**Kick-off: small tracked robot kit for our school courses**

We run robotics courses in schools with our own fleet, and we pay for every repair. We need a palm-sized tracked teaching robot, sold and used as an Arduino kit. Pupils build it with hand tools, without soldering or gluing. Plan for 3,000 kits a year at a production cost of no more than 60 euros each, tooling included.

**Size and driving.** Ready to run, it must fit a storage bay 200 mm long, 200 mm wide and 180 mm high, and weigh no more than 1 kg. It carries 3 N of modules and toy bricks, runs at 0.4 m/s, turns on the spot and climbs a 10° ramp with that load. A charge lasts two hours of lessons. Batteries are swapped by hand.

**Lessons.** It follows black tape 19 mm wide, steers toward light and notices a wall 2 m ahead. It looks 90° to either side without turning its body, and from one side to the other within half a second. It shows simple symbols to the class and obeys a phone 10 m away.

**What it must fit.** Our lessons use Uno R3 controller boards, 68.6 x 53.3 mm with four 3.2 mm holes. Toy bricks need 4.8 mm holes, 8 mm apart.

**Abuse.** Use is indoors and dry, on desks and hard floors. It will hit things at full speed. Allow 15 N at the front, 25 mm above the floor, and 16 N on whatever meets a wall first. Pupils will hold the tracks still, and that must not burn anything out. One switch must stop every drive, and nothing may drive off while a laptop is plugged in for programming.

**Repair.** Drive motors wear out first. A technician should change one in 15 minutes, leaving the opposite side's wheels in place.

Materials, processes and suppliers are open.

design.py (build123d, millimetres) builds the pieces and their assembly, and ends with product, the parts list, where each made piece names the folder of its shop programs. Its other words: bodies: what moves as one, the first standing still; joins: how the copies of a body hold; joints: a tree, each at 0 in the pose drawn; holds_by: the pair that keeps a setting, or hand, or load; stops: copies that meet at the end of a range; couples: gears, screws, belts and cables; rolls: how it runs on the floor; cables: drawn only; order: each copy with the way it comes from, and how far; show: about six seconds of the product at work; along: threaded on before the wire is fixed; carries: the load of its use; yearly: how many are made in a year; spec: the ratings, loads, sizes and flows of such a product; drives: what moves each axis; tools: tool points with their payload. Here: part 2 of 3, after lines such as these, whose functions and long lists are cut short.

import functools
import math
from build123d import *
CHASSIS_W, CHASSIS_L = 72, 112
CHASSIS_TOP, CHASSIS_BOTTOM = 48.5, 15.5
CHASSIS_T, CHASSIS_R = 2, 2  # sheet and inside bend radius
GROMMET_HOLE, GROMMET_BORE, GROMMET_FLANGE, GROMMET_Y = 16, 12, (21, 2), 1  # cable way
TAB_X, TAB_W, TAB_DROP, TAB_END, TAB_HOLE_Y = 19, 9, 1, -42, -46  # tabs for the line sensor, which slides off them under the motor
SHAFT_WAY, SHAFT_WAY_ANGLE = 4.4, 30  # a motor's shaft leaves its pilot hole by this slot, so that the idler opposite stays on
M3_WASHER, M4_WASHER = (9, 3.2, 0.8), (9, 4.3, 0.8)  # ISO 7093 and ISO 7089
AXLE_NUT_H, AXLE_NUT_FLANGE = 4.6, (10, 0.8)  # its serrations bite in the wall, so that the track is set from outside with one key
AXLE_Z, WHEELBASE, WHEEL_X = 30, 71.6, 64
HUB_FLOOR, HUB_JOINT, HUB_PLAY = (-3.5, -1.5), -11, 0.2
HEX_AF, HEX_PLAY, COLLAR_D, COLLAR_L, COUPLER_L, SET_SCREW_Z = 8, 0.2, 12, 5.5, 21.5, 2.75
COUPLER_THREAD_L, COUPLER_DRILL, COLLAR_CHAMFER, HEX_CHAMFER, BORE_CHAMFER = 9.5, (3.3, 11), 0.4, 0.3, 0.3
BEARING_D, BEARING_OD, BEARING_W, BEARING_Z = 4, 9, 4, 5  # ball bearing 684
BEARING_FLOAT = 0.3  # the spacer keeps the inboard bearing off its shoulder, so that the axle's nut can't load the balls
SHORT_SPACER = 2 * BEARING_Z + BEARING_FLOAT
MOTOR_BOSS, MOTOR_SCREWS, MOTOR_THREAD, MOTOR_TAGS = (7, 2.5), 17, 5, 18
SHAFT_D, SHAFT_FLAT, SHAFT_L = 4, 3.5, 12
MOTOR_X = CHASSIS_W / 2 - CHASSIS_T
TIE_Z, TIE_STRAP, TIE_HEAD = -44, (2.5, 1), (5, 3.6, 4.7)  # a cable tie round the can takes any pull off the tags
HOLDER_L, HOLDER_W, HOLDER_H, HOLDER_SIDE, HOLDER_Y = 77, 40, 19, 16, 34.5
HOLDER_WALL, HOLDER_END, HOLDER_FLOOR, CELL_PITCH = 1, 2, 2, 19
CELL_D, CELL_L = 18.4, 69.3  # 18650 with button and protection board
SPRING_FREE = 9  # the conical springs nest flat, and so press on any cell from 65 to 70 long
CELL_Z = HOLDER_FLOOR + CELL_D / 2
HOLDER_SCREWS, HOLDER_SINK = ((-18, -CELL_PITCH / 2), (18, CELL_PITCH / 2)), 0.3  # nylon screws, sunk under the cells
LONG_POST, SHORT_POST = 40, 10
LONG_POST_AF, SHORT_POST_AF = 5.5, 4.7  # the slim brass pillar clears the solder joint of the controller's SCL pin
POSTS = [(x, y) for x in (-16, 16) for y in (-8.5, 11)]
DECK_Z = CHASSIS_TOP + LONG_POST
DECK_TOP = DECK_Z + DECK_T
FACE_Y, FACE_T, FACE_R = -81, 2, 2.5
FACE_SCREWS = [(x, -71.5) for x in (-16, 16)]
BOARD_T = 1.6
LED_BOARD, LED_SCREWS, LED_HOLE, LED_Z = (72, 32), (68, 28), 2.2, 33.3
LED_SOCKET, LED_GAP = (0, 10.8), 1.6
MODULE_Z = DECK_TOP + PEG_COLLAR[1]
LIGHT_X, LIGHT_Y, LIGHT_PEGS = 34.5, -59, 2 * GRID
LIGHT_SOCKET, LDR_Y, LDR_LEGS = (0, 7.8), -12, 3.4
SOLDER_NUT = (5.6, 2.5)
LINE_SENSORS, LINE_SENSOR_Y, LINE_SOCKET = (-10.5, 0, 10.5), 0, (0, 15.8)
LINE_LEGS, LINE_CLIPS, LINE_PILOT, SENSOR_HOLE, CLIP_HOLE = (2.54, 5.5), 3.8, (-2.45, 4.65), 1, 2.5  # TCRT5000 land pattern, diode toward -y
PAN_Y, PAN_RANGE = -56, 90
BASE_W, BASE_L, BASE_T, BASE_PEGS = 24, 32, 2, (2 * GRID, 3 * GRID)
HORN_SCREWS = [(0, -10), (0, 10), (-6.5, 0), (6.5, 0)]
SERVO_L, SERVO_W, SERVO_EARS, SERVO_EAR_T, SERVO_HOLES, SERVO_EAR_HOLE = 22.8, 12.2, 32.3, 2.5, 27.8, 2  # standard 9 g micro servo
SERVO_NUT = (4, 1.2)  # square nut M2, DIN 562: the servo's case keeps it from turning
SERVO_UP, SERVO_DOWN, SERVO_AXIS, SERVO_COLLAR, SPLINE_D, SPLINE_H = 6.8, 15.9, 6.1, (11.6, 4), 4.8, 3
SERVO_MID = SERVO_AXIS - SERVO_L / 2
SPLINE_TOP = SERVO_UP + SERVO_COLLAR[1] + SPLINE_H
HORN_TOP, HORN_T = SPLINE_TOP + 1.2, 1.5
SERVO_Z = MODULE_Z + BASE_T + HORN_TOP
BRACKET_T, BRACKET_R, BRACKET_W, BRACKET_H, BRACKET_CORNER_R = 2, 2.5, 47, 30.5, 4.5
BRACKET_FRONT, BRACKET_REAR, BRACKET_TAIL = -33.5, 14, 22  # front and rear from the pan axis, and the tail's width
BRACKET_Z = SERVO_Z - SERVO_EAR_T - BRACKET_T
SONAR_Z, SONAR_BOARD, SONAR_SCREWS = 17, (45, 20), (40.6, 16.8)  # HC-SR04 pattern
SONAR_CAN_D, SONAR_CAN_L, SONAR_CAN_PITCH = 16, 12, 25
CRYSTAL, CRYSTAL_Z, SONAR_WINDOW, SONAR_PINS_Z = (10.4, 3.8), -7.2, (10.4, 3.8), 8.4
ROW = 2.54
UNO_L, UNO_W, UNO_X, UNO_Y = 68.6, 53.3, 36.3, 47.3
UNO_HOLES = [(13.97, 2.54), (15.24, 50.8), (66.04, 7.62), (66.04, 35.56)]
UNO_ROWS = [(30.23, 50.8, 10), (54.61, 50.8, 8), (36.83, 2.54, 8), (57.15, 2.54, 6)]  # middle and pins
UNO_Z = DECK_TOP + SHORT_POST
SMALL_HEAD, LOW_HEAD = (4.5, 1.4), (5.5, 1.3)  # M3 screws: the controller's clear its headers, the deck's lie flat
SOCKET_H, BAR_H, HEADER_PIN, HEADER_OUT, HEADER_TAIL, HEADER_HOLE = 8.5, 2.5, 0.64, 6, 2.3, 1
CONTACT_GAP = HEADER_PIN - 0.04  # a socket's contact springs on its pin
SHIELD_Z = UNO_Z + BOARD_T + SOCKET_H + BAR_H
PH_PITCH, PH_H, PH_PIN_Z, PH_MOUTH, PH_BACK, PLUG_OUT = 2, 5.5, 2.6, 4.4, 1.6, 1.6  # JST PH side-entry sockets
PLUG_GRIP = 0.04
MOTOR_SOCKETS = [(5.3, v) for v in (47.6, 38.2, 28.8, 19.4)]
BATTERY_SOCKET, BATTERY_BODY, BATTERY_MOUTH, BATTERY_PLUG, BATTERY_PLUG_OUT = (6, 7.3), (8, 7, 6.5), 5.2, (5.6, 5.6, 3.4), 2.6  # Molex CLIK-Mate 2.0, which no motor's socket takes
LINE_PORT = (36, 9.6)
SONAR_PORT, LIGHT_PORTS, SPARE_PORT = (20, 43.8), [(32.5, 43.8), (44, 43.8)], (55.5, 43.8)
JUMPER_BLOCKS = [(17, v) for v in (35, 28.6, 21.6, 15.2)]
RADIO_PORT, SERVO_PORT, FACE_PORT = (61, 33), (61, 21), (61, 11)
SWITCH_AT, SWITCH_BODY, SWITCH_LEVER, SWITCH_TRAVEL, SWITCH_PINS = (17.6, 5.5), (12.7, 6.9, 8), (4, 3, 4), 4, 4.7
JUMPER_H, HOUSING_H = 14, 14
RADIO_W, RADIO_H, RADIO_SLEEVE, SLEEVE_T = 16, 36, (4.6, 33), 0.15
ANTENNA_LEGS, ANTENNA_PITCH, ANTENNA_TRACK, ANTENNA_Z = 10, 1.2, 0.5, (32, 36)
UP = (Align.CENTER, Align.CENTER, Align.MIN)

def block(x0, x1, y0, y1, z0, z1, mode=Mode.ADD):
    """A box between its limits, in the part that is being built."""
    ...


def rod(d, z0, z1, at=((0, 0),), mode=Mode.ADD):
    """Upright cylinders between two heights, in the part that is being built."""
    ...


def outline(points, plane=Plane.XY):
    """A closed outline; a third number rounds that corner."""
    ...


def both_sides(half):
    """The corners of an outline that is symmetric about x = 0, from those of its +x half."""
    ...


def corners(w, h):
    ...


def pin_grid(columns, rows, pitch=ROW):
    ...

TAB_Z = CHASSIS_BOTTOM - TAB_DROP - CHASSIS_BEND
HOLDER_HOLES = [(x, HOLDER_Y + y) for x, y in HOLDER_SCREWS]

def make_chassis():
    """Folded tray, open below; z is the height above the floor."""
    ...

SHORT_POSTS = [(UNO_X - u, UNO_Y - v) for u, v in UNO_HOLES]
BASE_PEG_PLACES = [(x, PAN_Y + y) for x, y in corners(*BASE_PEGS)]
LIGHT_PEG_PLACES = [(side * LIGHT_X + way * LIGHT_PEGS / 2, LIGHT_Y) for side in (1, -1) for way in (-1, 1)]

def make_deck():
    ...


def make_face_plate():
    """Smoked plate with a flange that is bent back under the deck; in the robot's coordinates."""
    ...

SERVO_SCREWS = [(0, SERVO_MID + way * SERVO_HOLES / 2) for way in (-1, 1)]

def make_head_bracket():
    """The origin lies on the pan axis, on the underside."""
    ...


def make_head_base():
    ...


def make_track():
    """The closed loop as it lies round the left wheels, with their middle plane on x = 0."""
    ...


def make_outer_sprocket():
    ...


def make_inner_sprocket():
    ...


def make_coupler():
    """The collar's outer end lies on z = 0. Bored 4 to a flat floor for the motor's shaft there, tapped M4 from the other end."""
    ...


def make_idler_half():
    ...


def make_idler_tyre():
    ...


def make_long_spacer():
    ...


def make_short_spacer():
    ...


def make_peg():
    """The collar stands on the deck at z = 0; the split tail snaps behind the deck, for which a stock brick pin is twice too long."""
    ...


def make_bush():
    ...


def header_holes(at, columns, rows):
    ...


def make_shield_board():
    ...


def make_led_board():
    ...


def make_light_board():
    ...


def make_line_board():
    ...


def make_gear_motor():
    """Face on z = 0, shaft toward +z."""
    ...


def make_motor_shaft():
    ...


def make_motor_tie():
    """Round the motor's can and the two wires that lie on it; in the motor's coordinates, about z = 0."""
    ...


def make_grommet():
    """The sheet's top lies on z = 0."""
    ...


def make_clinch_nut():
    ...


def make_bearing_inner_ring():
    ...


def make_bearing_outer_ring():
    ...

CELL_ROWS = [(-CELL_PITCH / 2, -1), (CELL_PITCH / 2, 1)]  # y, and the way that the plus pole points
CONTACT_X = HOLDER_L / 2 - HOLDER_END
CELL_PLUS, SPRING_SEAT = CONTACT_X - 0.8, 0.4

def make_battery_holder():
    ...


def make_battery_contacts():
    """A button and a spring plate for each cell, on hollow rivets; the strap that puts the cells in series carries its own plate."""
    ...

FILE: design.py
def make_battery_spring():
    height = CONTACT_X + CELL_PLUS - CELL_L - SPRING_SEAT + 0.3
    with BuildPart() as spring:
        Cone(4.9, 3, height, align=UP)
        Cone(4.2, 2.3, height, align=UP, mode=Mode.SUBTRACT)
    return spring.part


def make_cell():
    with BuildPart() as cell:
        Cylinder(CELL_D / 2, CELL_L - 1.2, align=UP)
        chamfer(cell.edges().filter_by(GeomType.CIRCLE), 0.4)
        rod(6.6, CELL_L - 1.2, CELL_L)
    return cell.part


def make_servo_case():
    """The ears' underside lies on z = 0, the output on the z axis; the longer end lies toward -y."""
    collar_d, collar_h = SERVO_COLLAR
    with BuildPart() as case:
        with BuildSketch(Plane.XY.offset(-SERVO_DOWN)):
            with Locations((0, SERVO_MID)):
                RectangleRounded(SERVO_W, SERVO_L, 0.6)
        extrude(amount=SERVO_DOWN + SERVO_UP)
        for z in (4 - SERVO_DOWN, -1.5):  # seams of floor and lid
            with BuildSketch(Plane.XY.offset(z)):
                with Locations((0, SERVO_MID)):
                    Rectangle(SERVO_W + 1, SERVO_L + 1)
                    Rectangle(SERVO_W - 0.5, SERVO_L - 0.5, mode=Mode.SUBTRACT)
            extrude(amount=0.25, mode=Mode.SUBTRACT)
        with BuildSketch():
            with Locations((0, SERVO_MID)):
                RectangleRounded(SERVO_W, SERVO_EARS, 1)
            with Locations(*SERVO_SCREWS):
                Circle(SERVO_EAR_HOLE / 2, mode=Mode.SUBTRACT)
        extrude(amount=SERVO_EAR_T)
        rod(collar_d, SERVO_UP, SERVO_UP + collar_h)
        rod(5.6, SERVO_UP, SERVO_UP + collar_h, [(0, -6.6)])
        rod(SPLINE_D + 0.1, SERVO_UP, SERVO_UP + collar_h, mode=Mode.SUBTRACT)
    return case.part


def make_servo_output():
    with BuildPart() as output:
        rod(SPLINE_D, SERVO_UP, SPLINE_TOP)
        with Locations((0, 0, SPLINE_TOP - SPLINE_H + 0.5)):
            with PolarLocations(SPLINE_D / 2, 20):
                Box(0.5, 0.3, SPLINE_H, align=UP, mode=Mode.SUBTRACT)
        rod(2, SPLINE_TOP - 5, SPLINE_TOP, mode=Mode.SUBTRACT)
    return output.part


def make_servo_horn():
    low = SPLINE_TOP - SPLINE_H + 0.5
    with BuildPart() as horn:
        rod(SPLINE_D + 2.4, low, HORN_TOP)
        with BuildSketch(Plane.XY.offset(HORN_TOP - HORN_T)):
            SlotOverall(30, 4.4, rotation=90)
            SlotOverall(18, 4)
            with Locations(*HORN_SCREWS, (0, -13), (0, 13), (0, -7), (0, 7)):
                Circle(0.45, mode=Mode.SUBTRACT)
        extrude(amount=HORN_T)
        rod(SPLINE_D, low, SPLINE_TOP, mode=Mode.SUBTRACT)
        with Locations((0, 0, low)):
            with PolarLocations(SPLINE_D / 2, 20):
                Box(0.4, 0.26, SPLINE_TOP - low, align=UP)
        rod(2.2, SPLINE_TOP, HORN_TOP, mode=Mode.SUBTRACT)
    return horn.part


SONAR_PIN_DEPTH = -BOARD_T - 3.8


def make_sonar_board():
    """The front lies on z = 0; y is up."""
    with BuildPart() as board:
        with BuildSketch():
            Rectangle(*SONAR_BOARD)
            with GridLocations(*SONAR_SCREWS, 2, 2):
                Circle(0.85, mode=Mode.SUBTRACT)
        extrude(amount=-BOARD_T)
        for x in (-13, 0, 13):  # chips
            block(x - 4.4, x + 4.4, -4, 0, -BOARD_T - 1.5, -BOARD_T)
        block(-2 * ROW, 2 * ROW, SONAR_PINS_Z - ROW / 2, SONAR_PINS_Z + ROW / 2, -BOARD_T - BAR_H, -BOARD_T)
    return board.part


def make_sonar_metal():
    cans, half = pin_grid(2, 1, SONAR_CAN_PITCH), HEADER_PIN / 2
    with BuildPart() as metal:
        rod(SONAR_CAN_D, 0, SONAR_CAN_L, cans)
        fillet(metal.edges().group_by(Axis.Z)[-1], 0.4)
        rod(SONAR_CAN_D - 3.2, 3, SONAR_CAN_L, cans, Mode.SUBTRACT)
        with Locations(*[(x, y, 3) for x, y in cans]):
            Cone(1.5, 3.6, 5, align=UP)
        with BuildSketch():
            with Locations((0, CRYSTAL_Z)):
                SlotOverall(*CRYSTAL)
        extrude(amount=2.4)
        for x, _ in pin_grid(4, 1):
            with Locations((x, SONAR_PINS_Z, 0)):
                Cone(0.8, 0.3, 1.4, align=UP)
            block(x - half, x + half, SONAR_PINS_Z - half, SONAR_PINS_Z + half, SONAR_PIN_DEPTH, -BOARD_T - BAR_H)
            block(x - half, x + half, SONAR_PINS_Z - half, SONAR_PINS_Z + 2 + HEADER_OUT, SONAR_PIN_DEPTH - half, SONAR_PIN_DEPTH + half)
    return metal.part


def make_sonar_mesh():
    with BuildPart() as mesh:
        with BuildSketch(Plane.XY.offset(SONAR_CAN_L - 1)) as disc:
            Circle(SONAR_CAN_D / 2 - 1.6)
            with Locations(*[p for p in pin_grid(10, 10, 1.2) if math.hypot(*p) < SONAR_CAN_D / 2 - 2.3]):
                Rectangle(0.7, 0.7, mode=Mode.SUBTRACT)
        extrude(amount=0.3)
    return mesh.part


def make_controller_board():
    with BuildPart() as board:
        with BuildSketch():
            Polygon((0, 0), (66, 0), (66, 2.5), (UNO_L, 5), (UNO_L, 37.9), (66, 40.4), (66, 51.8), (64.5, UNO_W), (0, UNO_W), align=None)
            with Locations(*UNO_HOLES):
                Circle(1.6, mode=Mode.SUBTRACT)
        extrude(amount=BOARD_T)
        block(28, 63, 10.5, 19.5, BOARD_T, BOARD_T + 7.5)  # processor in its socket
        block(16, 21, 31, 36, BOARD_T, BOARD_T + 1)  # USB bridge
        block(4, 10.5, 15, 21, BOARD_T, BOARD_T + 1.8)  # regulator
        rod(6.3, BOARD_T, BOARD_T + 5.5, [(17, 9.5), (24, 9.5)])
        block(-1.8, 11, 3.1, 12.1, BOARD_T, BOARD_T + 10.6)  # power jack
        with Locations((-1.8, 7.6, BOARD_T + 6.2)):
            Cylinder(3.15, 18, rotation=(0, 90, 0), mode=Mode.SUBTRACT)
    return board.part


CONTROLLER_PINS = header_holes((63.6, 25), 2, 4)


def make_controller_headers():
    with BuildPart() as headers:
        for u, v, n in UNO_ROWS:
            reach = n * ROW / 2
            block(u - reach, u + reach, v - ROW / 2, v + ROW / 2, BOARD_T, BOARD_T + SOCKET_H)
            with Locations(*[(x, y, BOARD_T + 2) for x, y in header_holes((u, v), n, 1)]):
                Box(CONTACT_GAP, CONTACT_GAP, SOCKET_H, align=UP, mode=Mode.SUBTRACT)
        with Locations(*[(x, y, BOARD_T) for x, y in CONTROLLER_PINS]):
            Box(ROW, ROW, BAR_H, align=UP)
    return headers.part


def make_controller_metal():
    """USB-B socket, reset button, programming pins and the headers' solder joints."""
    with BuildPart() as metal:
        block(-6.3, 10, 32.1, 44.1, BOARD_T, BOARD_T + 10.6)
        block(-6.3, 2, 33.9, 42.3, BOARD_T + 1.6, BOARD_T + 9.2, Mode.SUBTRACT)
        block(-5.8, 2, 35.4, 40.8, BOARD_T + 3.9, BOARD_T + 7)
        with Locations((6, 49, BOARD_T)):
            Box(6, 6, 2.5, align=UP)
            rod(3, 2.5, 3.5)
        with Locations(*[(x, y, BOARD_T + BAR_H) for x, y in CONTROLLER_PINS]):
            Box(HEADER_PIN, HEADER_PIN, HEADER_OUT, align=UP)
        with Locations(*[(x, y, -1.6) for u, v, n in UNO_ROWS for x, y in header_holes((u, v), n, 1)]):
            Cone(0.3, 0.85, 1.6, align=UP)
    return metal.part


def make_radio_board():
    """Stands on its socket at z = 0, with the pins along y."""
    with BuildPart() as board:
        block(1.8, 3, -RADIO_W / 2, RADIO_W / 2, 2, 2 + RADIO_H)
        block(1, 1.8, -6.5, 6.5, RADIO_H - 26, RADIO_H + 1)
    return board.part


def make_radio_header():
    with BuildPart() as bar:
        block(-ROW / 2, 1.8, -3 * ROW, 3 * ROW, 0, BAR_H)
    return bar.part


def make_radio_metal():
    with BuildPart() as metal:
        block(-0.8, 1, -5.5, 5.5, RADIO_H - 25, RADIO_H - 8)  # screening can
        with Locations(*[(x, y, -HEADER_OUT) for x, y in pin_grid(1, 6)]):  # the outer two stand beside the socket
            Box(HEADER_PIN, HEADER_PIN, HEADER_OUT, align=UP)
        with Locations(*[(x, y, BAR_H) for x, y in pin_grid(1, 6)]):
            block(-0.3, 1.8, -0.3, 0.3, 0, 2)
        with Locations(*[(0, y, z + RADIO_H - 16) for y in (-6.9, 6.9) for _, z in pin_grid(1, 12, 1.5)]):  # solder joints of the radio's edge
            block(1.2, 1.8, -0.4, 0.4, -0.4, 0.4)
        (low, high), legs = ANTENNA_Z, [y for _, y in pin_grid(1, ANTENNA_LEGS, ANTENNA_PITCH)]
        for y in legs:  # meander antenna
            block(0.9, 1, y - ANTENNA_TRACK / 2, y + ANTENNA_TRACK / 2, low, high)
        for k, (y0, y1) in enumerate(zip(legs, legs[1:])):
            block(0.9, 1, y0, y1, *((low, low + ANTENNA_TRACK) if k % 2 else (high - ANTENNA_TRACK, high)))
    return metal.part


def make_radio_sleeve():
    """Clear heat-shrink sleeve, taut over the can and drawn in above it."""
    low, high = RADIO_SLEEVE
    with BuildPart() as sleeve:
        for more, mode in ((SLEEVE_T, Mode.ADD), (0, Mode.SUBTRACT)):
            back, edge = 3 + more, RADIO_W / 2 + more
            sections = [outline(both_sides([(edge, back), (edge, 1.6 - more), (half + more / 2, front - more)]), Plane((0, 0, z), (0, -1, 0), (0, 0, 1)))
                        for z, half, front in ((low, 5.5, -0.8), (RADIO_H - 8, 5.5, -0.8), (high, 6.5, 0.8))]
            loft(sections, ruled=True, mode=mode)
    return sleeve.part


@functools.cache
def header_bar(columns, rows):
    with BuildPart() as bar:
        Box(columns * ROW, rows * ROW, BAR_H, align=UP)
        with Locations(*pin_grid(columns, rows)):
            Box(HEADER_PIN, HEADER_PIN, BAR_H, align=UP, mode=Mode.SUBTRACT)
    return bar.part


@functools.cache
def header_pins(columns, rows):
    with BuildPart() as pins:
        with Locations(*[(x, y, -HEADER_TAIL) for x, y in pin_grid(columns, rows)]):
            Box(HEADER_PIN, HEADER_PIN, HEADER_TAIL + BAR_H + HEADER_OUT, align=UP)
    return pins.part


def make_radio_socket():
    with BuildPart() as socket:
        Box(ROW, 4 * ROW + 0.4, SOCKET_H, align=UP)
        with Locations(*[(x, y, 2) for x, y in pin_grid(1, 4)]):
            Box(CONTACT_GAP, CONTACT_GAP, SOCKET_H, align=UP, mode=Mode.SUBTRACT)
        with Locations(*[(x, y, -HEADER_TAIL) for x, y in pin_grid(1, 4)]):
            Box(HEADER_PIN, 0.3, HEADER_TAIL, align=UP)
    return socket.part


def make_jumper():
    """Shorting link with a ribbed handle."""
    with BuildPart() as jumper:
        Box(2 * ROW - 0.1, ROW - 0.1, HEADER_OUT + 0.5, align=UP)
        extrude(outline(both_sides([(1.7, HEADER_OUT + 0.5), (ROW - 0.1, JUMPER_H)]), Plane.XZ), 0.7, both=True)
        for k in range(4):
            block(0.2 - ROW, ROW - 0.2, -1, 1, JUMPER_H - 0.6 - 1.2 * k, JUMPER_H - 1.2 * k)
        with Locations(*pin_grid(2, 1)):
            Box(CONTACT_GAP, CONTACT_GAP, HEADER_OUT + 0.1, align=UP, mode=Mode.SUBTRACT)
    return jumper.part


@functools.cache
def pin_plug(ways):
    """Crimp housings for 2.54 mm pins, mouth on z = 0."""
    with BuildPart() as housing:
        Box(ways * ROW, ROW - 0.1, HOUSING_H, align=UP)
        with Locations(*pin_grid(ways, 1)):
            Box(CONTACT_GAP, CONTACT_GAP, HEADER_OUT + 0.5, align=UP, mode=Mode.SUBTRACT)
            block(-0.7, 0.7, -ROW, -0.8, 4, 7, Mode.SUBTRACT)  # latch windows
        with Locations(*pin_grid(ways - 1, 1)):
            block(-0.1, 0.1, -ROW, -1, 0, HOUSING_H, Mode.SUBTRACT)
    return housing.part


def plug_section(ways, grip=0):
    """A PH plug as seen from its end, with the rib that keys it."""
    half = ways * PH_PITCH / 2 + 0.8 + grip / 2
    return outline(both_sides([(half, 1), (half, PH_H - 1.3), (0.6, PH_H - 1.3), (0.6, PH_H - 0.6)]), Plane.XZ.offset(PH_MOUTH))


@functools.cache
def lead_socket(ways):
    """Lies on the board at z = 0, with its mouth toward -y."""
    half = ways * PH_PITCH / 2 + 1.95
    with BuildPart() as socket:
        block(-half, half, -PH_MOUTH, PH_BACK, 0, PH_H)
        extrude(plug_section(ways), PH_MOUTH + 0.4, dir=(0, 1, 0), mode=Mode.SUBTRACT)
        with Locations(*pin_grid(ways, 1, PH_PITCH)):
            block(-0.6, 0.6, PH_BACK - 0.6, PH_BACK, 0, PH_H, Mode.SUBTRACT)  # grooves, in which the pins are bent down
            block(-0.25, 0.25, PH_BACK - 0.6, PH_BACK, 0, PH_PIN_Z + 0.25)
            block(-0.25, 0.25, PH_BACK, PH_BACK + 2.4, 0, 0.4)  # solder tails
            block(-0.25, 0.25, -3, 0.4, PH_PIN_Z - 0.25, PH_PIN_Z + 0.25)  # pins
    return socket.part


@functools.cache
def lead_plug(ways):
    half = ways * PH_PITCH / 2 + 1.4
    with BuildPart() as plug:
        extrude(plug_section(ways, PLUG_GRIP), PH_MOUTH + 0.4, dir=(0, 1, 0))
        block(-half, half, -PH_MOUTH - PLUG_OUT, -PH_MOUTH, 1, PH_H - 0.6)
        with Locations(*pin_grid(ways, 1, PH_PITCH)):
            block(-0.25, 0.25, -3.2, 0.4, PH_PIN_Z - 0.25, PH_PIN_Z + 0.25, Mode.SUBTRACT)
    return plug.part


def battery_plug_body(grip=0):
    """The part of the battery plug that enters its socket, with the rib that carries its latch."""
    (width, depth, height), half = BATTERY_PLUG, (BATTERY_PLUG[0] + grip) / 2
    low, high = PH_PIN_Z - height / 2, PH_PIN_Z + height / 2
    section = outline(both_sides([(half, low), (half, high), (width / 4, high), (width / 4, high + 1.4)]), Plane.XZ.offset(BATTERY_MOUTH))
    return extrude(section, depth, dir=(0, 1, 0), mode=Mode.PRIVATE)


def make_battery_socket():
    """Lies on the board at z = 0, with its mouth toward -y."""
    width, depth, height = BATTERY_BODY
    back = depth - BATTERY_MOUTH
    with BuildPart() as socket:
        block(-width / 2, width / 2, -BATTERY_MOUTH, back, 0, height)
        add(battery_plug_body(), mode=Mode.SUBTRACT)
        block(-1, 1, -3.4, -1.6, PH_PIN_Z, height, Mode.SUBTRACT)  # window for the latch
        with Locations(*pin_grid(2, 1, PH_PITCH)):
            block(-0.25, 0.25, back, back + 1.6, 0, 0.4)  # solder tails
    return socket.part


def make_battery_plug():
    width, _, height = BATTERY_PLUG
    with BuildPart() as plug:
        add(battery_plug_body(PLUG_GRIP))
        block(-width / 2 - 0.5, width / 2 + 0.5, -BATTERY_MOUTH - BATTERY_PLUG_OUT, -BATTERY_MOUTH, PH_PIN_Z - height / 2, PH_PIN_Z + height / 2)
        block(-width / 4, width / 4, -BATTERY_MOUTH - BATTERY_PLUG_OUT, -BATTERY_MOUTH, PH_PIN_Z + height / 2 + 0.8, PH_PIN_Z + height / 2 + 1.8)  # the latch's thumb tab; its barb is left out
    return plug.part


def make_switch_body():
    (length, width, height), (lever_l, lever_w, _) = SWITCH_BODY, SWITCH_LEVER
    with BuildPart() as body:
        Box(length, width, height, align=UP)
        with Locations((0, 0, height)):
            Box(lever_l + SWITCH_TRAVEL, lever_w + 0.2, 2, mode=Mode.SUBTRACT)
        with Locations(*[(x, y, -HEADER_TAIL) for x, y in pin_grid(3, 1, SWITCH_PINS)]):
            Box(1.2, 0.4, HEADER_TAIL, align=UP)
    return body.part


def make_switch_lever():
    with BuildPart() as lever:
        with Locations((-SWITCH_TRAVEL / 2, 0, SWITCH_BODY[2] - 0.95)):
            Box(*SWITCH_LEVER[:2], SWITCH_LEVER[2] - 1, align=UP)
    return lever.part


def make_photoresistor():
    with BuildPart() as cell:
        rod(5.2, 0, 2.2)
        block(-3, 3, -2.15, 2.15, 0, 2.2, Mode.INTERSECT)
        rod(0.5, -BOARD_T - 1, 0, pin_grid(2, 1, LDR_LEGS))
    return cell.part


def make_reflective_sensor():
    """TCRT5000: an infrared diode at the chamfered end and a phototransistor beside it; two clips and a pilot seat it on the board."""
    inner, outer = LINE_CLIPS / 2 - 0.1, LINE_CLIPS / 2 + 0.7
    with BuildPart() as sensor:
        Box(5.8, 10.2, 5.2, align=UP)
        chamfer(sensor.edges().filter_by(Axis.Z).group_by(Axis.Y)[0], 1.65)
        for way in (-1, 1):
            clip = [(inner, 0), (outer, 0), (outer, -BOARD_T), (outer + 0.7, -BOARD_T), (outer, -BOARD_T - 1.4), (inner, -BOARD_T - 1.4)]
            extrude(outline([(way * x, z) for x, z in clip], Plane.XZ), 0.7, both=True)
        rod(0.8, -1, 0, [LINE_PILOT])
        block(-2.9, 2.9, -0.4, 0.4, 5.2, 7)
        rod(3, 5.2, 6.8, pin_grid(1, 2, 4.6))
        fillet(sensor.edges().filter_by(GeomType.CIRCLE).group_by(Axis.Z)[-1], 1.2)
        rod(0.5, -3.5, 0, corners(*LINE_LEGS))
    return sensor.part


@functools.cache
def post(length, across):
    depth = min(8, length / 2)
    with BuildPart() as standoff:
        Cylinder(0.59 * across, length, align=UP)
        chamfer(standoff.edges().filter_by(GeomType.CIRCLE), 0.4)
        with BuildSketch():
            RegularPolygon(across / 2, 6, major_radius=False)
        extrude(amount=length, mode=Mode.INTERSECT)
        for z in (0, length - depth):
            rod(3, z, z + depth, mode=Mode.SUBTRACT)
    return standoff.part


def shank(d, length):
    with BuildPart() as part:
        rod(d, -length, 0)
        chamfer(part.edges().sort_by(Axis.Z)[0], 0.12 * d)
    return part.part


def hex_key_socket(across, z, depth):
    with BuildSketch(Plane.XY.offset(z - depth)) as socket:
        RegularPolygon(across / 2, 6, major_radius=False)
    return socket.sketch


@functools.cache
def pan_screw(d, length, head=None):
    head_d, head_h = head or {1.2: (2.2, 0.9), 1.4: (2.6, 1), 2: (4, 1.6), 3: (5.6, 2.4)}[d]
    with BuildPart() as screw:
        rod(head_d, 0, head_h)
        fillet(screw.edges().sort_by(Axis.Z)[-1], 0.55 * head_h)
        with Locations((0, 0, head_h)):
            Box(d, 0.22 * d, head_h, mode=Mode.SUBTRACT)
            Box(0.22 * d, d, head_h, mode=Mode.SUBTRACT)
        add(shank(d, length))
    return screw.part


@functools.cache
def cap_screw(length):
    """M4."""
    with BuildPart() as screw:
        rod(7, 0, 4)
        chamfer(screw.edges().sort_by(Axis.Z)[-1], 0.35)
        extrude(hex_key_socket(3, 4, 2.2), 2.2, mode=Mode.SUBTRACT)
        add(shank(4, length))
    return screw.part


def make_countersunk_screw():
    with BuildPart() as screw:
        add(shank(3, 6))
        with Locations((0, 0, -1.86)):
            Cone(1.5, 3.36, 1.86, align=UP)
        extrude(hex_key_socket(2, 0, 1.3), 1.3, mode=Mode.SUBTRACT)
    return screw.part


def make_set_screw():
    with BuildPart() as screw:
        add(shank(3, 4))
        extrude(hex_key_socket(1.5, 0, 1.5), 1.5, mode=Mode.SUBTRACT)
    return screw.part


@functools.cache
def ring(outer, bore, height):
    with BuildPart() as part:
        Cylinder(outer / 2, height, align=UP)
        Hole(bore / 2)
    return part.part


NUTS = {1.4: (3, 1.2), 2: (4, 1.6), 3: (5.5, 2.4), 4: (7, 3.2)}  # across flats, height


@functools.cache
def nut(d):
    across, height = NUTS[d]
    with BuildPart() as part:
        Cylinder(0.58 * across, height, align=UP)
        chamfer(part.edges().filter_by(GeomType.CIRCLE), 0.08 * across)
        extrude(hex_key_socket(across, height, height), height, mode=Mode.INTERSECT)
        Hole(d / 2)
    return part.part


def make_servo_nut():
    across, height = SERVO_NUT
    with BuildPart() as part:
        Box(across, across, height, align=UP)
        Hole(1)
    return part.part


def make_axle_nut():
    """Serrated flange nut M4; the flange bears on z = 0, and its serrations are left out"""
    (flange_d, flange_h), across = AXLE_NUT_FLANGE, NUTS[4][0]
    with BuildPart() as part:
        Cylinder(0.58 * across, AXLE_NUT_H, align=UP)
        chamfer(part.edges().sort_by(Axis.Z)[-1], 0.08 * across)
        extrude(hex_key_socket(across, AXLE_NUT_H, AXLE_NUT_H), AXLE_NUT_H, mode=Mode.INTERSECT)
        rod(flange_d, 0, flange_h)
        Hole(2)
    return part.part


# ================================================================ places

SIDES = [Rot(0, 0, 0), Rot(0, 0, 180)]  # the right running gear is the left one turned half round
OUTWARD, FLIP = Rot(0, 90, 0), Rot(0, 180, 0)
SPROCKETS = [side * Pos(WHEEL_X, -WHEELBASE / 2, AXLE_Z) * OUTWARD for side in SIDES]
IDLERS = [side * Pos(WHEEL_X, WHEELBASE / 2, AXLE_Z) * OUTWARD for side in SIDES]
MOTORS = [wheel * Pos(0, 0, MOTOR_X - WHEEL_X) for wheel in SPROCKETS]
COUPLERS = [wheel * Pos(0, 0, HUB_FLOOR[0] - COUPLER_L) for wheel in SPROCKETS]
IDLER_HALVES = [wheel * turn for wheel in IDLERS for turn in (Rot(0, 0, 0), FLIP)]
BEARINGS = [half * Pos(0, 0, BEARING_Z + off) for half, off in zip(IDLER_HALVES, 2 * (0, BEARING_FLOAT))]
HOLDER = Pos(0, HOLDER_Y, CHASSIS_TOP)

LINE = Pos(0, TAB_HOLE_Y, TAB_Z + CHASSIS_T + BOARD_T) * FLIP  # its parts face the floor
LED = Pos(0, FACE_Y + FACE_T + LED_GAP + BOARD_T, LED_Z) * Rot(90, 0, 0)
LIGHTS = [Pos(side * LIGHT_X, LIGHT_Y, MODULE_Z) for side in (1, -1)]
UNO = Pos(UNO_X, UNO_Y, UNO_Z) * Rot(0, 0, 180)
SHIELD = Pos(UNO_X, UNO_Y, SHIELD_Z) * Rot(0, 0, 180)
BASE = Pos(0, PAN_Y, MODULE_Z)
SERVO = Pos(0, PAN_Y, SERVO_Z) * FLIP
BRACKET = Pos(0, PAN_Y, BRACKET_Z)
SONAR = BRACKET * Pos(0, BRACKET_FRONT + BRACKET_T, SONAR_Z) * Rot(90, 0, 0)


def on(board, at, turn=0):
    """A place on a board's top face."""
    return board * Pos(*at, BOARD_T) * Rot(0, 0, turn)


STACK = [SHIELD * Pos(u, v, 0) * FLIP for u, v, _ in UNO_ROWS]
MOTOR_PORTS = [on(SHIELD, at, -90) for at in MOTOR_SOCKETS]
USED_MOTOR_PORTS = (0, 3)  # left, right
BATTERY_PORT = on(SHIELD, BATTERY_SOCKET, -90)
THREE_WAY = [*[on(SHIELD, at, 180) for at in LIGHT_PORTS], *[on(board, LIGHT_SOCKET, 180) for board in LIGHTS]]
SPARE = on(SHIELD, SPARE_PORT, 180)
FOUR_WAY = [on(SHIELD, SONAR_PORT, 180), LED * Pos(*LED_SOCKET, 0) * Rot(180, 0, 0)]
FIVE_WAY = [on(SHIELD, LINE_PORT), on(LINE, LINE_SOCKET, 180)]
JUMPERS = [on(SHIELD, at) * Pos(0, y, BAR_H) for at in JUMPER_BLOCKS for y in (-ROW / 2, ROW / 2)]
RADIO = on(SHIELD, RADIO_PORT, 180) * Pos(0, 0, SOCKET_H)
SERVO_PLUG = on(SHIELD, SERVO_PORT, 180) * Pos(0, ROW, BAR_H)
FACE_PLUG = on(SHIELD, FACE_PORT, 180) * Pos(0, 0, BAR_H)
SONAR_PLUG = SONAR * Pos(0, SONAR_PINS_Z + 2, SONAR_PIN_DEPTH) * Rot(-90, 0, 0)

if __name__ == "__main__":
    track, peg, bush, jumper = make_track(), make_peg(), make_bush(), make_jumper()
    outer_sprocket, inner_sprocket, coupler, idler_half, tyre = make_outer_sprocket(), make_inner_sprocket(), make_coupler(), make_idler_half(), make_idler_tyre()
    motor, shaft, inner_ring, outer_ring = make_gear_motor(), make_motor_shaft(), make_bearing_inner_ring(), make_bearing_outer_ring()
    cell, light_board, photoresistor, reflective_sensor, mesh = make_cell(), make_light_board(), make_photoresistor(), make_reflective_sensor(), make_sonar_mesh()
    assembly = Compound(children=[
        Pos(0, 0, 0) * make_chassis(),  # Chassis-1
        *[Pos(x, y, CHASSIS_TOP - CHASSIS_T) * FLIP * make_clinch_nut() for x, y in HOLDER_HOLES],  # Clinch nut
        Pos(0, GROMMET_Y, CHASSIS_TOP) * make_grommet(),  # Grommet-1
        *[place * motor for place in MOTORS],  # Gear motor
        *[place * shaft for place in MOTORS],  # Motor shaft
        *[place * Pos(0, 0, TIE_Z) * make_motor_tie() for place in MOTORS],  # Cable tie
        *[place * Pos(x, y, CHASSIS_T) * pan_screw(3, 6) for place in MOTORS for x, y in pin_grid(1, 2, MOTOR_SCREWS)],  # Motor screw
        *[place * coupler for place in COUPLERS],  # Coupler
        *[place * Pos(SHAFT_D / 2 - SHAFT_FLAT - 4, 0, SET_SCREW_Z) * Rot(0, -90, 0) * make_set_screw() for place in COUPLERS],  # Set screw
        *[place * inner_sprocket for place in SPROCKETS],  # Inner sprocket
        *[place * outer_sprocket for place in SPROCKETS],  # Outer sprocket
        *[place * Pos(0, 0, HUB_FLOOR[1]) * cap_screw(10) for place in SPROCKETS],  # Sprocket screw
        *[place * idler_half for place in IDLER_HALVES],  # Idler half
        *[place * tyre for place in IDLER_HALVES],  # Idler tyre
        *[place * inner_ring for place in BEARINGS],  # Bearing inner ring
        *[place * outer_ring for place in BEARINGS],  # Bearing outer ring
        *[place * Pos(0, 0, BEARING_Z - SHORT_SPACER) * make_short_spacer() for place in IDLERS],  # Short spacer
        *[place * Pos(0, 0, CHASSIS_W / 2 + M4_WASHER[2] - WHEEL_X) * make_long_spacer() for place in IDLERS],  # Long spacer
        *[place * Pos(0, 0, CHASSIS_W / 2 - WHEEL_X) * ring(*M4_WASHER) for place in IDLERS],  # Axle washer
        *[place * Pos(0, 0, BEARING_Z + BEARING_W) * cap_screw(45) for place in IDLERS],  # Axle screw
        *[place * Pos(0, 0, MOTOR_X - WHEEL_X) * FLIP * make_axle_nut() for place in IDLERS],  # Axle nut
        *[side * Pos(WHEEL_X, 0, 0) * track for side in SIDES],  # Track
        HOLDER * make_battery_holder(),  # Battery holder-1
        HOLDER * make_battery_contacts(),  # Battery contacts-1
        *[HOLDER * Pos(plus * (SPRING_SEAT - CONTACT_X), y, CELL_Z) * Rot(0, 90 * plus, 0) * make_battery_spring() for y, plus in CELL_ROWS],  # Battery spring
        *[HOLDER * Pos(plus * (CELL_PLUS - CELL_L), y, CELL_Z) * Rot(0, 90 * plus, 0) * cell for y, plus in CELL_ROWS],  # Cell
        *[HOLDER * Pos(x, y, HOLDER_FLOOR - HOLDER_SINK) * make_countersunk_screw() for x, y in HOLDER_SCREWS],  # Holder screw
        LINE * make_line_board(),  # Line sensor board-1
        *[on(LINE, (x, LINE_SENSOR_Y)) * reflective_sensor for x in LINE_SENSORS],  # Reflective sensor
        *[Pos(x, TAB_HOLE_Y, TAB_Z) * FLIP * pan_screw(3, 6) for x in (-TAB_X, TAB_X)],  # Line sensor screw
        *[Pos(x, TAB_HOLE_Y, TAB_Z + CHASSIS_T + BOARD_T) * ring(SOLDER_NUT[0], 3, SOLDER_NUT[1]) for x in (-TAB_X, TAB_X)],  # Line sensor nut
        *[Pos(x, y, CHASSIS_TOP) * post(LONG_POST, LONG_POST_AF) for x, y in POSTS],  # Long post
        *[Pos(x, y, CHASSIS_TOP - CHASSIS_T) * FLIP * pan_screw(3, 8) for x, y in POSTS],  # Post screw
        Pos(0, 0, DECK_Z) * make_deck(),  # Deck-1
        *[Pos(x, y, DECK_TOP) * pan_screw(3, 10, LOW_HEAD) for x, y in POSTS],  # Deck screw
        *[Pos(x, y, DECK_TOP) * post(SHORT_POST, SHORT_POST_AF) for x, y in SHORT_POSTS],  # Short post
        *[Pos(x, y, DECK_Z) * FLIP * pan_screw(3, 8) for x, y in SHORT_POSTS],  # Short post screw
        Pos(0, 0, 0) * make_face_plate(),  # Face plate-1
        *[Pos(x, y, DECK_TOP) * pan_screw(3, 10, LOW_HEAD) for x, y in FACE_SCREWS],  # Face screw
        *[Pos(x, y, DECK_Z - FACE_T) * FLIP * ring(*M3_WASHER) for x, y in FACE_SCREWS],  # Face washer
        *[Pos(x, y, DECK_Z - FACE_T - M3_WASHER[2]) * FLIP * nut(3) for x, y in FACE_SCREWS],  # Face nut
        LED * make_led_board(),  # LED board-1
        *[on(LED, at) * Pos(0, 0, LED_GAP + FACE_T) * pan_screw(2, 8) for at in corners(*LED_SCREWS)],  # LED screw
        *[on(LED, at) * ring(4, LED_HOLE, LED_GAP) for at in corners(*LED_SCREWS)],  # LED spacer
        *[LED * Pos(*at, 0) * FLIP * nut(2) for at in corners(*LED_SCREWS)],  # LED nut
        UNO * make_controller_board(),  # Controller board-1
        UNO * make_controller_headers(),  # Controller headers-1
        UNO * make_controller_metal(),  # Controller USB socket-1
        *[on(UNO, at) * pan_screw(3, 6, SMALL_HEAD) for at in UNO_HOLES],  # Controller screw
        SHIELD * make_shield_board(),  # Motor shield-1
        STACK[0] * header_bar(10, 1),  # Header 10 bar-1
        STACK[0] * header_pins(10, 1),  # Header 10 pins-1
        *[place * header_bar(8, 1) for place in STACK[1:3]],  # Header 8 bar
        *[place * header_pins(8, 1) for place in STACK[1:3]],  # Header 8 pins
        STACK[3] * header_bar(6, 1),  # Header 6 bar-1
        STACK[3] * header_pins(6, 1),  # Header 6 pins-1
        *[on(SHIELD, at) * header_bar(2, 2) for at in JUMPER_BLOCKS],  # Jumper header bar
        *[on(SHIELD, at) * header_pins(2, 2) for at in JUMPER_BLOCKS],  # Jumper header pins
        on(SHIELD, SERVO_PORT) * header_bar(3, 3),  # Servo header bar-1
        on(SHIELD, SERVO_PORT) * header_pins(3, 3),  # Servo header pins-1
        on(SHIELD, FACE_PORT) * header_bar(4, 1),  # Face header bar-1
        on(SHIELD, FACE_PORT) * header_pins(4, 1),  # Face header pins-1
        on(SHIELD, RADIO_PORT) * make_radio_socket(),  # Radio socket-1
        on(SHIELD, SWITCH_AT) * make_switch_body(),  # Power switch-1
        on(SHIELD, SWITCH_AT) * make_switch_lever(),  # Power switch lever-1
        *[place * jumper for place in JUMPERS[:4]],  # Red jumper
        *[place * jumper for place in JUMPERS[4:]],  # Blue jumper
        RADIO * make_radio_board(),  # Radio board-1
        RADIO * make_radio_header(),  # Radio header-1
        RADIO * make_radio_metal(),  # Radio can-1
        RADIO * make_radio_sleeve(),  # Radio sleeve-1
        *[place * lead_socket(2) for place in MOTOR_PORTS],  # Power socket
        *[MOTOR_PORTS[k] * lead_plug(2) for k in USED_MOTOR_PORTS],  # Power plug
        BATTERY_PORT * make_battery_socket(),  # Battery socket-1
        BATTERY_PORT * make_battery_plug(),  # Battery plug-1
        *[place * lead_socket(3) for place in (*THREE_WAY[:2], SPARE)],  # Three-way socket
        *[place * lead_socket(3) for place in THREE_WAY[2:]],  # Light sensor socket
        *[place * lead_plug(3) for place in THREE_WAY],  # Three-way plug
        *[place * lead_socket(4) for place in FOUR_WAY],  # Four-way socket
        *[place * lead_plug(4) for place in FOUR_WAY],  # Four-way plug
        *[place * lead_socket(5) for place in FIVE_WAY],  # Five-way socket
        *[place * lead_plug(5) for place in FIVE_WAY],  # Five-way plug
        SERVO_PLUG * pin_plug(3),  # Servo plug-1
        *[place * pin_plug(4) for place in (FACE_PLUG, SONAR_PLUG)],  # Pin plug
        *[Pos(x, y, DECK_TOP) * peg for x, y in (*BASE_PEG_PLACES, *LIGHT_PEG_PLACES)],  # Peg
        *[Pos(x, y, MODULE_Z + BASE_T) * bush for x, y in BASE_PEG_PLACES],  # Bush
        *[Pos(x, y, MODULE_Z + BOARD_T) * bush for x, y in LIGHT_PEG_PLACES],  # Bush
        *[place * light_board for place in LIGHTS],  # Light sensor board
        *[on(place, (0, LDR_Y)) * photoresistor for place in LIGHTS],  # Photoresistor
        BASE * make_head_base(),  # Head base-1
        *[BASE * Pos(x, y, 0) * FLIP * pan_screw(1.2, 5) for x, y in HORN_SCREWS],  # Horn arm screw
        SERVO * make_servo_horn(),  # Servo horn-1
        SERVO * Pos(0, 0, HORN_TOP) * pan_screw(2, 5),  # Horn screw-1
        SERVO * make_servo_output(),  # Servo output-1
        SERVO * make_servo_case(),  # Servo case-1
        *[Pos(x, PAN_Y + y, SERVO_Z) * pan_screw(2, 8) for x, y in SERVO_SCREWS],  # Servo screw
        *[BRACKET * Pos(x, y, 0) * FLIP * make_servo_nut() for x, y in SERVO_SCREWS],  # Servo nut
        BRACKET * make_head_bracket(),  # Head bracket-1
        SONAR * make_sonar_board(),  # Ultrasonic board-1
        SONAR * make_sonar_metal(),  # Ultrasonic cans-1
        *[SONAR * Pos(x, y, 0) * mesh for x, y in pin_grid(2, 1, SONAR_CAN_PITCH)],  # Ultrasonic mesh
        *[SONAR * Pos(*at, BRACKET_T) * pan_screw(1.4, 6) for at in corners(*SONAR_SCREWS)],  # Ultrasonic screw
        *[SONAR * Pos(*at, -BOARD_T) * FLIP * nut(1.4) for at in corners(*SONAR_SCREWS)],  # Ultrasonic nut
    ])


# ================================================================ product

def copies(name, first, last=None):
    """The names of a piece's copies: the first so many, or those from first to last."""
    return [f"{name}-{k}" for k in (range(1, first + 1) if last is None else range(first, last + 1))]


def made(folder, material, finish, **more):
    return {"folder": folder, "material": material, "finish": finish, **more}


def bought(name, material, finish, grams, **more):
    return {"bought": name, "material": material, "finish": finish, "grams": grams, **more}


def standard(name, finish="nickel"):
    return {"bought": name, "finish": finish}


def thread(male, d, pitch, start, end):
    return {"male": male, "d": d, "pitch": pitch, "from": list(start), "to": list(end)}


def post_threads(length):
    depth = min(8, length / 2)
    return [thread(False, 3, 0.5, (0, 0, 0), (0, 0, depth)), thread(False, 3, 0.5, (0, 0, length), (0, 0, length - depth))]


def header(name, size, pins, colour):
    unit = f"short-tail pin header {size}, 2.54 mm pitch"
    return {f"{name} bar": bought(unit, "PBT-GF30", colour, 0.02 * pins), f"{name} pins": bought(unit, "brass", "tin", 0.04 * pins)}


def put(names, way=None, travel=None, **more):
    step = {"put": [names] if isinstance(names, str) else names, **more}
    return {**step, "from": list(way), "travel": travel} if way else step


GEAR_MOTOR = "gear motor 25 mm, brushed, 6 V, 34:1 spur gearbox, 150 rpm, 0.28 N m and 2.2 A at stall, with suppression capacitor"
SERVO_UNIT = "hobby servo micro 9 g, plastic gears, potentiometer, 0.15 N m"
CONTROLLER = "Uno R3 controller board, ATmega328P, 7 to 12 V"
SONAR_UNIT = "ultrasonic range sensor module HC-SR04, 5 V"
RADIO_UNIT = "Bluetooth Low Energy 5.1 radio module, 5 V"
HOLDER_UNIT = f"battery holder 2 x 18650, {HOLDER_L} x {HOLDER_W} x {HOLDER_H}, conical springs {SPRING_FREE} long when free, leads 22 AWG, 7.4 V"
SWITCH_UNIT = "slide switch SPDT, 12.7 x 6.9, 4 mm travel, 3 A"
BLACK, WHITE, YELLOW, WHEEL_GREY = "#1c1c1f plastic", "#f1efe6 plastic", "#f0cf3a plastic", "#474a53 plastic"
X, Y, Z = (1, 0, 0), (0, 1, 0), (0, 0, 1)
NEG_X, NEG_Y, NEG_Z = (-1, 0, 0), (0, -1, 0), (0, 0, -1)

PIECES = {
    "Chassis": made("chassis", "aluminium 5052-H32", "#1668a8 anodised aluminium"),
    "Deck": made("deck", "acrylic", "#15161a plastic"),
    "Face plate": made("face_plate", "acrylic", "#43304f clear"),
    "Head bracket": made("head_bracket", "acrylic", "#15161a plastic"),
    "Head base": made("head_base", "acrylic", "#15161a plastic"),
    "Outer sprocket": made("outer_sprocket", "ABS", WHEEL_GREY),
    "Inner sprocket": made("inner_sprocket", "ABS", WHEEL_GREY),
    "Coupler": made("coupler", "brass C360", "brass", threads=[thread(False, 4, 0.7, (0, 0, COUPLER_L), (0, 0, COUPLER_L - COUPLER_THREAD_L)), thread(False, 3, 0.5, (-COLLAR_D / 2, 0, SET_SCREW_Z), (-SHAFT_D / 2, 0, SET_SCREW_Z))]),
    "Idler half": made("idler_half", "ABS", "#a3b1c4 plastic"),
    "Idler tyre": made("idler_tyre", "TPE", "black rubber"),
    "Long spacer": made("long_spacer", "brass C360", "brass"),
    "Short spacer": made("short_spacer", "brass C360", "brass"),
    "Peg": made("peg", "acetal (POM)", "#1470c8 plastic"),
    "Motor shield": made("motor_shield", "FR4", BLACK),
    "LED board": made("led_board", "FR4", BLACK),
    "Light sensor board": made("light_board", "FR4", BLACK),
    "Line sensor board": made("line_board", "FR4", BLACK),
    "Track": bought("link track chain for model tanks, 45 mm wide, 8 mm pitch, 38 acetal links on steel pins", "acetal (POM)", "#2b2b2f plastic", 58),
    "Bush": bought("toy brick half bush for the 4.8 mm cross axle, 7.4 x 4, yellow", "ABS", YELLOW, 0.1),
    "Gear motor": bought(GEAR_MOTOR, "steel", "zinc steel", 84, threads=[thread(False, 3, 0.5, (x, y, 0), (x, y, -MOTOR_THREAD)) for x, y in pin_grid(1, 2, MOTOR_SCREWS)]),
    "Motor shaft": bought(GEAR_MOTOR, "steel", "steel", 2),
    "Bearing inner ring": standard("BEARING 684", "steel"),
    "Bearing outer ring": standard("BEARING 684", "steel"),
    "Battery holder": bought(HOLDER_UNIT, "PP", BLACK, 13),
    "Battery contacts": bought(HOLDER_UNIT, "brass", "brass", 1.4),
    "Battery spring": bought(HOLDER_UNIT, "spring steel", "nickel", 0.2, flexible=True),
    "Cell": bought("lithium-ion cell 18650, button top, 3.7 V 2.2 Ah, with protection circuit and PTC thermistor", "steel", "#26262b plastic", 45),
    "Long post": bought("hexagon standoff M3 x 40, female-female, 5.5 across flats, nylon", "PA6", "#f4f2ee plastic", 1.1, threads=post_threads(LONG_POST)),
    "Short post": bought(f"brass pillar M3 x 10, tapped through, {SHORT_POST_AF} across flats", "brass", "brass", 1.1, threads=post_threads(SHORT_POST)),
    "Controller board": bought(CONTROLLER, "FR4", BLACK, 19),
    "Controller headers": bought(CONTROLLER, "PBT-GF30", YELLOW, 3),
    "Controller USB socket": bought(CONTROLLER, "steel", "nickel", 4),
    "Radio board": bought(RADIO_UNIT, "FR4", "#2f7f92 plastic", 2.6),
    "Radio header": bought(RADIO_UNIT, "PBT-GF30", BLACK, 0.15),
    "Radio can": bought(RADIO_UNIT, "nickel silver", "nickel", 0.8),
    "Radio sleeve": bought(RADIO_UNIT, "PVC", "clear", 0.2),
    "Ultrasonic board": bought(SONAR_UNIT, "FR4", "#14506e plastic", 4),
    "Ultrasonic cans": bought(SONAR_UNIT, "aluminium", "aluminium", 4.4),
    "Ultrasonic mesh": bought(SONAR_UNIT, "steel", "blackened steel", 0.05),
    "Servo case": bought(SERVO_UNIT, "PA6-GF30", BLACK, 8.3),
    "Servo output": bought(SERVO_UNIT, "acetal (POM)", WHITE, 0.3, threads=[thread(False, 2, 0.4, (0, 0, SPLINE_TOP), (0, 0, SPLINE_TOP - 5))]),
    "Servo horn": bought("cross horn for a 4.8 mm spline of 20 teeth", "acetal (POM)", WHITE, 0.4),
    "Photoresistor": bought("photoresistor GL5528, 5 mm", "ceramic", "#d9b3a0 plastic", 0.2),
    "Reflective sensor": bought("reflective optical sensor TCRT5000", "PC", "#141a2a plastic", 0.3),
    "Power switch": bought(SWITCH_UNIT, "steel", "#55565a paint", 1.5),
    "Power switch lever": bought(SWITCH_UNIT, "acetal (POM)", BLACK, 0.3),
    **header("Header 10", "1x10", 10, BLACK), **header("Header 8", "1x8", 8, BLACK), **header("Header 6", "1x6", 6, BLACK),
    **header("Jumper header", "2x2", 4, YELLOW), **header("Servo header", "3x3", 9, YELLOW), **header("Face header", "1x4", 4, YELLOW),
    "Radio socket": bought("short-tail pin socket 1x4, 2.54 mm pitch, yellow", "PBT-GF30", YELLOW, 0.2),
    "Red jumper": bought("jumper with handle, 2.54 mm pitch, 3 A, red", "PBT-GF30", "#e0383c plastic", 0.2),
    "Blue jumper": bought("jumper with handle, 2.54 mm pitch, 3 A, blue", "PBT-GF30", "#1470c8 plastic", 0.2),
    **{f"{name} socket": bought(f"connector socket PH 2.0, {n}-way, side entry, 2 A", "PA6", WHITE, 0.1 * n) for name, n in (("Power", 2), ("Three-way", 3), ("Four-way", 4), ("Five-way", 5))},
    **{f"{name} plug": bought(f"connector plug PH 2.0, {n}-way, with crimp contacts, 2 A", "PA6", WHITE, 0.06 * n) for name, n in (("Power", 2), ("Three-way", 3), ("Four-way", 4), ("Five-way", 5))},
    "Battery socket": bought("connector socket CLIK-Mate 2.0, Molex 502494-0270, 2-way, side entry, 4 A", "PA6", WHITE, 0.35),
    "Battery plug": bought("connector plug CLIK-Mate 2.0, Molex 502439-0200, 2-way, with crimp contacts for 22 AWG, 4 A", "PBT-GF30", WHITE, 0.2),
    "Light sensor socket": bought("connector socket PH 2.0, 3-way, side entry, green", "PA6", "#9fd6a4 plastic", 0.3),
    "Servo plug": bought("connector plug 2.54, 3-way, with crimp contacts", "PA6", BLACK, 0.4),
    "Pin plug": bought("connector plug 2.54, 4-way, with crimp contacts", "PA6", BLACK, 0.5),
    "Grommet": bought("rubber grommet for a 16 mm hole, 16 x 12, 2 mm panel", "rubber", "black rubber", 1.4, flexible=True),
    "Cable tie": bought("cable tie 2.5 x 160, nylon, 80 N", "PA6", BLACK, 0.45, flexible=True),
    "Clinch nut": standard("CLINCH M3", "zinc steel"),
    "Motor screw": standard("ISO7045 M3x6 with thread lock"),
    "Line sensor screw": standard("ISO7045 M3x6"),
    "Controller screw": bought("small-head screw M3 x 6, head 4.5 x 1.4, cross recess", "steel", "nickel", 0.4, threads=[thread(True, 3, 0.5, (0, 0, 0), (0, 0, -6))]),
    **{name: bought("low-head screw M3 x 10, head 5.5 x 1.3, cross recess", "steel", "nickel", 0.65, threads=[thread(True, 3, 0.5, (0, 0, 0), (0, 0, -10))]) for name in ("Deck screw", "Face screw")},
    **{name: standard("ISO7045 M3x8") for name in ("Post screw", "Short post screw")},
    **{name: standard("ISO7045 M2x8") for name in ("LED screw", "Servo screw")},
    "LED nut": standard("ISO4032 M2"),
    "Servo nut": bought("square nut M2, DIN 562, 4 x 1.2", "steel", "nickel", 0.12, threads=[thread(False, 2, 0.4, (0, 0, 0), (0, 0, SERVO_NUT[1]))]),
    "Face nut": standard("ISO4032 M3"),
    "Line sensor nut": bought("solder nut M3, 5.6 x 2.5, tinned brass", "brass", "tin", 0.35, threads=[thread(False, 3, 0.5, (0, 0, 0), (0, 0, SOLDER_NUT[1]))]),
    "LED spacer": bought("nylon spacer ring 2.2 x 4 x 1.6", "PA6", BLACK, 0.02),
    "Face washer": bought("large or penny washer ISO7093 M3, 9 x 0.8, zinc steel", "mild steel", "zinc steel", 0.35),
    "Horn screw": standard("ISO7045 M2x5"),
    "Holder screw": bought("countersunk socket screw M3 x 6, glass-filled nylon", "PA6-GF30", BLACK, 0.08, threads=[thread(True, 3, 0.5, (0, 0, -1.86), (0, 0, -6))]),
    "Set screw": standard("ISO4026 M3x4 with thread lock", "blackened steel"),
    "Sprocket screw": standard("ISO4762 M4x10 with nylon locking patch"),
    "Axle screw": standard("ISO4762 M4x45"),
    "Axle washer": standard("ISO7089 M4"),
    "Axle nut": bought("serrated flange nut M4, class 8, zinc plated", "steel, class 8", "zinc steel", 1.46, threads=[thread(False, 4, 0.7, (0, 0, 0), (0, 0, AXLE_NUT_H))]),
    "Ultrasonic screw": bought("pan head screw M1.4 x 6, cross recess", "steel", "nickel", 0.1, threads=[thread(True, 1.4, 0.3, (0, 0, 0), (0, 0, -6))]),
    "Ultrasonic nut": bought("hexagon nut M1.4, DIN 934", "steel", "nickel", 0.05, threads=[thread(False, 1.4, 0.3, (0, 0, 0), (0, 0, NUTS[1.4][1]))]),
    "Horn arm screw": bought("self-tapping pan head screw M1.2 x 5, cross recess", "steel", "nickel", 0.06, threads=[thread(True, 1.2, -0.4, (0, 0, 0), (0, 0, -5))]),
}

# What is soldered to each board, and what is plugged into what.
SOLDERED = {
    "Motor shield-1": ["Header 10 pins-1", *copies("Header 8 pins", 2), "Header 6 pins-1", *copies("Jumper header pins", 4), "Servo header pins-1", "Face header pins-1", "Radio socket-1",
                       "Power switch-1", *copies("Power socket", 4), "Battery socket-1", *copies("Three-way socket", 3), "Four-way socket-1", "Five-way socket-1"],
    "LED board-1": ["Four-way socket-2"],
    "Line sensor board-1": [*copies("Reflective sensor", 3), "Five-way socket-2"],
    **{f"Light sensor board-{k}": [f"Photoresistor-{k}", f"Light sensor socket-{k}"] for k in (1, 2)},
}
STACK_PINS = SOLDERED["Motor shield-1"][:4]
JUMPER_COPIES = copies("Red jumper", 4) + copies("Blue jumper", 4)
PLUGGED = [
    *zip(copies("Power plug", 2), [f"Power socket-{k + 1}" for k in USED_MOTOR_PORTS]), ("Battery plug-1", "Battery socket-1"),
    *zip(copies("Three-way plug", 4), copies("Three-way socket", 2) + copies("Light sensor socket", 2)),
    *zip(copies("Four-way plug", 2), copies("Four-way socket", 2)), *zip(copies("Five-way plug", 2), copies("Five-way socket", 2)),
    ("Servo plug-1", "Servo header pins-1"), ("Pin plug-1", "Face header pins-1"), ("Pin plug-2", "Ultrasonic cans-1"), ("Radio can-1", "Radio socket-1"),
    *[(name, f"Jumper header pins-{k // 2 + 1}") for k, name in enumerate(JUMPER_COPIES)], *[(name, "Controller headers-1") for name in STACK_PINS],
]


def with_bars(names):
    return [*names, *[name.replace("pins", "bar") for name in names if "pins" in name]]


def running_gear(k):
    """Steps for the left (1) or right (2) idler, motor and sprocket."""
    out, inward = (X, NEG_X) if k == 1 else (NEG_X, X)
    outer, inner, drop = 2 * k - 1, 2 * k, 40
    bearing = lambda n: [f"Bearing inner ring-{n}", f"Bearing outer ring-{n}"]
    return [
        {"group": f"outer idler half {k}", "steps": [put(f"Idler half-{outer}"), put(f"Idler tyre-{outer}", inward, 25), put(bearing(outer), out, 20)]},
        {"group": f"idler {k}", "steps": [put(f"Idler half-{inner}"), put(f"Idler tyre-{inner}", out, 25), put(bearing(inner), inward, 20), put(f"Short spacer-{k}", out, 15),
                                          put(f"@outer idler half {k}", out, 25), put(f"Axle screw-{k}", out, 60), put(f"Long spacer-{k}", inward, 35), put(f"Axle washer-{k}", inward, 12)]},
        put(f"@idler {k}", out, 30), put(f"Axle nut-{k}", inward, 12),
    ], [
        put([f"Gear motor-{k}", f"Motor shaft-{k}"], path=[[(MOTOR_BOSS[1] + 0.2) * inward[0], 0, 0], [0, drop * math.tan(math.radians(SHAFT_WAY_ANGLE)) * out[0], -drop]]), put(copies("Motor screw", outer, inner), out, 15),
        put(f"Cable tie-{k}", in_place="tied"),
        put(f"Coupler-{k}", out, 15), put(f"Set screw-{k}", Z, 25), put(f"Inner sprocket-{k}", out, 25), put(f"Outer sprocket-{k}", out, 25), put(f"Sprocket screw-{k}", out, 30),
    ]


LEFT, RIGHT = running_gear(1), running_gear(2)
ORDER = [
    put("Chassis-1"), put(copies("Clinch nut", 2), NEG_Z, 40), put("Grommet-1", Z, 10), put(["Battery holder-1", "Battery contacts-1", *copies("Battery spring", 2)], Z, 20), put(copies("Holder screw", 2), Z, 25),
    put(copies("Long post", 4), Z, 10), put(copies("Post screw", 4), NEG_Z, 40),
    *LEFT[0], *RIGHT[0], *LEFT[1], *RIGHT[1],  # the idlers' nuts go on while the chassis is empty
    put("Track-1", in_place="opened"), put("Track-2", in_place="opened"),  # laid round the wheels with one pin out, and closed by it
    {"group": "line sensor", "steps": [put("Line sensor board-1"), put(SOLDERED["Line sensor board-1"], NEG_Z, 10), put(copies("Line sensor nut", 2), Z, 8), put("Five-way plug-2", Y, 10)]},
    put("@line sensor", path=[[0, 14, 0], [0, 0, -20]]), put(copies("Line sensor screw", 2), NEG_Z, 12),
    {"group": "LED panel", "steps": [put("LED board-1"), put("Four-way socket-2", Y, 8), put("Four-way plug-2", Z, 10)]},
    {"group": "face", "steps": [put("Face plate-1"), put(copies("LED screw", 4), NEG_Y, 12), put(copies("LED spacer", 4), Y, 10), put("@LED panel", Y, 12), put(copies("LED nut", 4), Y, 8)]},
    {"group": "deck", "steps": [put("Deck-1"), put(copies("Short post", 4), Z, 8), put(copies("Short post screw", 4), NEG_Z, 12), put(copies("Peg", 8), Z, 12),
                                put("@face", NEG_Z, 15), put(copies("Face screw", 2), Z, 14), put(copies("Face washer", 2), NEG_Z, 8), put(copies("Face nut", 2), NEG_Z, 8),
                                {"group": "head base", "steps": [put("Head base-1"), put("Servo horn-1", Z, 8), put(copies("Horn arm screw", 4), NEG_Z, 8)]},
                                put("@head base", Z, 12),
                                *[step for k in (1, 2) for step in (
                                    {"group": f"light sensor {k}", "steps": [put(f"Light sensor board-{k}"), put(SOLDERED[f"Light sensor board-{k}"], Z, 8), put(f"Three-way plug-{k + 2}", Y, 10)]},
                                    put(f"@light sensor {k}", Z, 12))],
                                put(copies("Bush", 8), Z, 10),
                                {"group": "head", "steps": [put("Head bracket-1"), put(["Ultrasonic board-1", "Ultrasonic cans-1", *copies("Ultrasonic mesh", 2)], Y, 16), put(copies("Ultrasonic screw", 4), NEG_Y, 12),
                                                            put(copies("Ultrasonic nut", 4), Y, 8), put(["Servo case-1", "Servo output-1"], Z, 30), put(copies("Servo screw", 2), Z, 25),
                                                            put(copies("Servo nut", 2), NEG_Z, 12), put("Pin plug-2", Z, 10)]},
                                put("@head", Z, 12), put("Horn screw-1", NEG_Z, 20)]},
    put("@deck", Z, 40), put(copies("Deck screw", 4), Z, 15),
    put(["Controller board-1", "Controller headers-1", "Controller USB socket-1"], Z, 15), put(copies("Controller screw", 4), Z, 20),
    {"group": "shield", "steps": [put("Motor shield-1"), put(with_bars(STACK_PINS), NEG_Z, 10), put([*with_bars(SOLDERED["Motor shield-1"][4:]), "Power switch lever-1"], Z, 12), put(JUMPER_COPIES[::2], Z, 10), put(JUMPER_COPIES[1::2], Z, 10)]},
    put("@shield", Z, 15), put([*copies("Power plug", 2), "Battery plug-1"], X, 10), put([*copies("Three-way plug", 2), "Four-way plug-1"], NEG_Y, 10), put("Five-way plug-1", Y, 10),
    put(["Servo plug-1", "Pin plug-1"], Z, 10), put(["Radio board-1", "Radio header-1", "Radio can-1", "Radio sleeve-1"], Z, 10),
    *[put(cell, path=[[0, 0, 16], [0, 50, 0]]) for cell in copies("Cell", 2)],  # from behind, under the deck
]

WIRE_COLOURS = {"black": "#18181a", "red": "#c4222e", "yellow": "#e6c928", "green": "#159a86", "blue": "#2456c4", "white": "#ecebe6", "brown": "#6a3226", "orange": "#f07a26"}


def terminals(place, points, way, body="chassis"):
    """Where the wires leave a plug or part, and which way."""
    return [(body, (place * Pos(*p)).position, (place * Pos(*way)).position - place.position) for p in points]
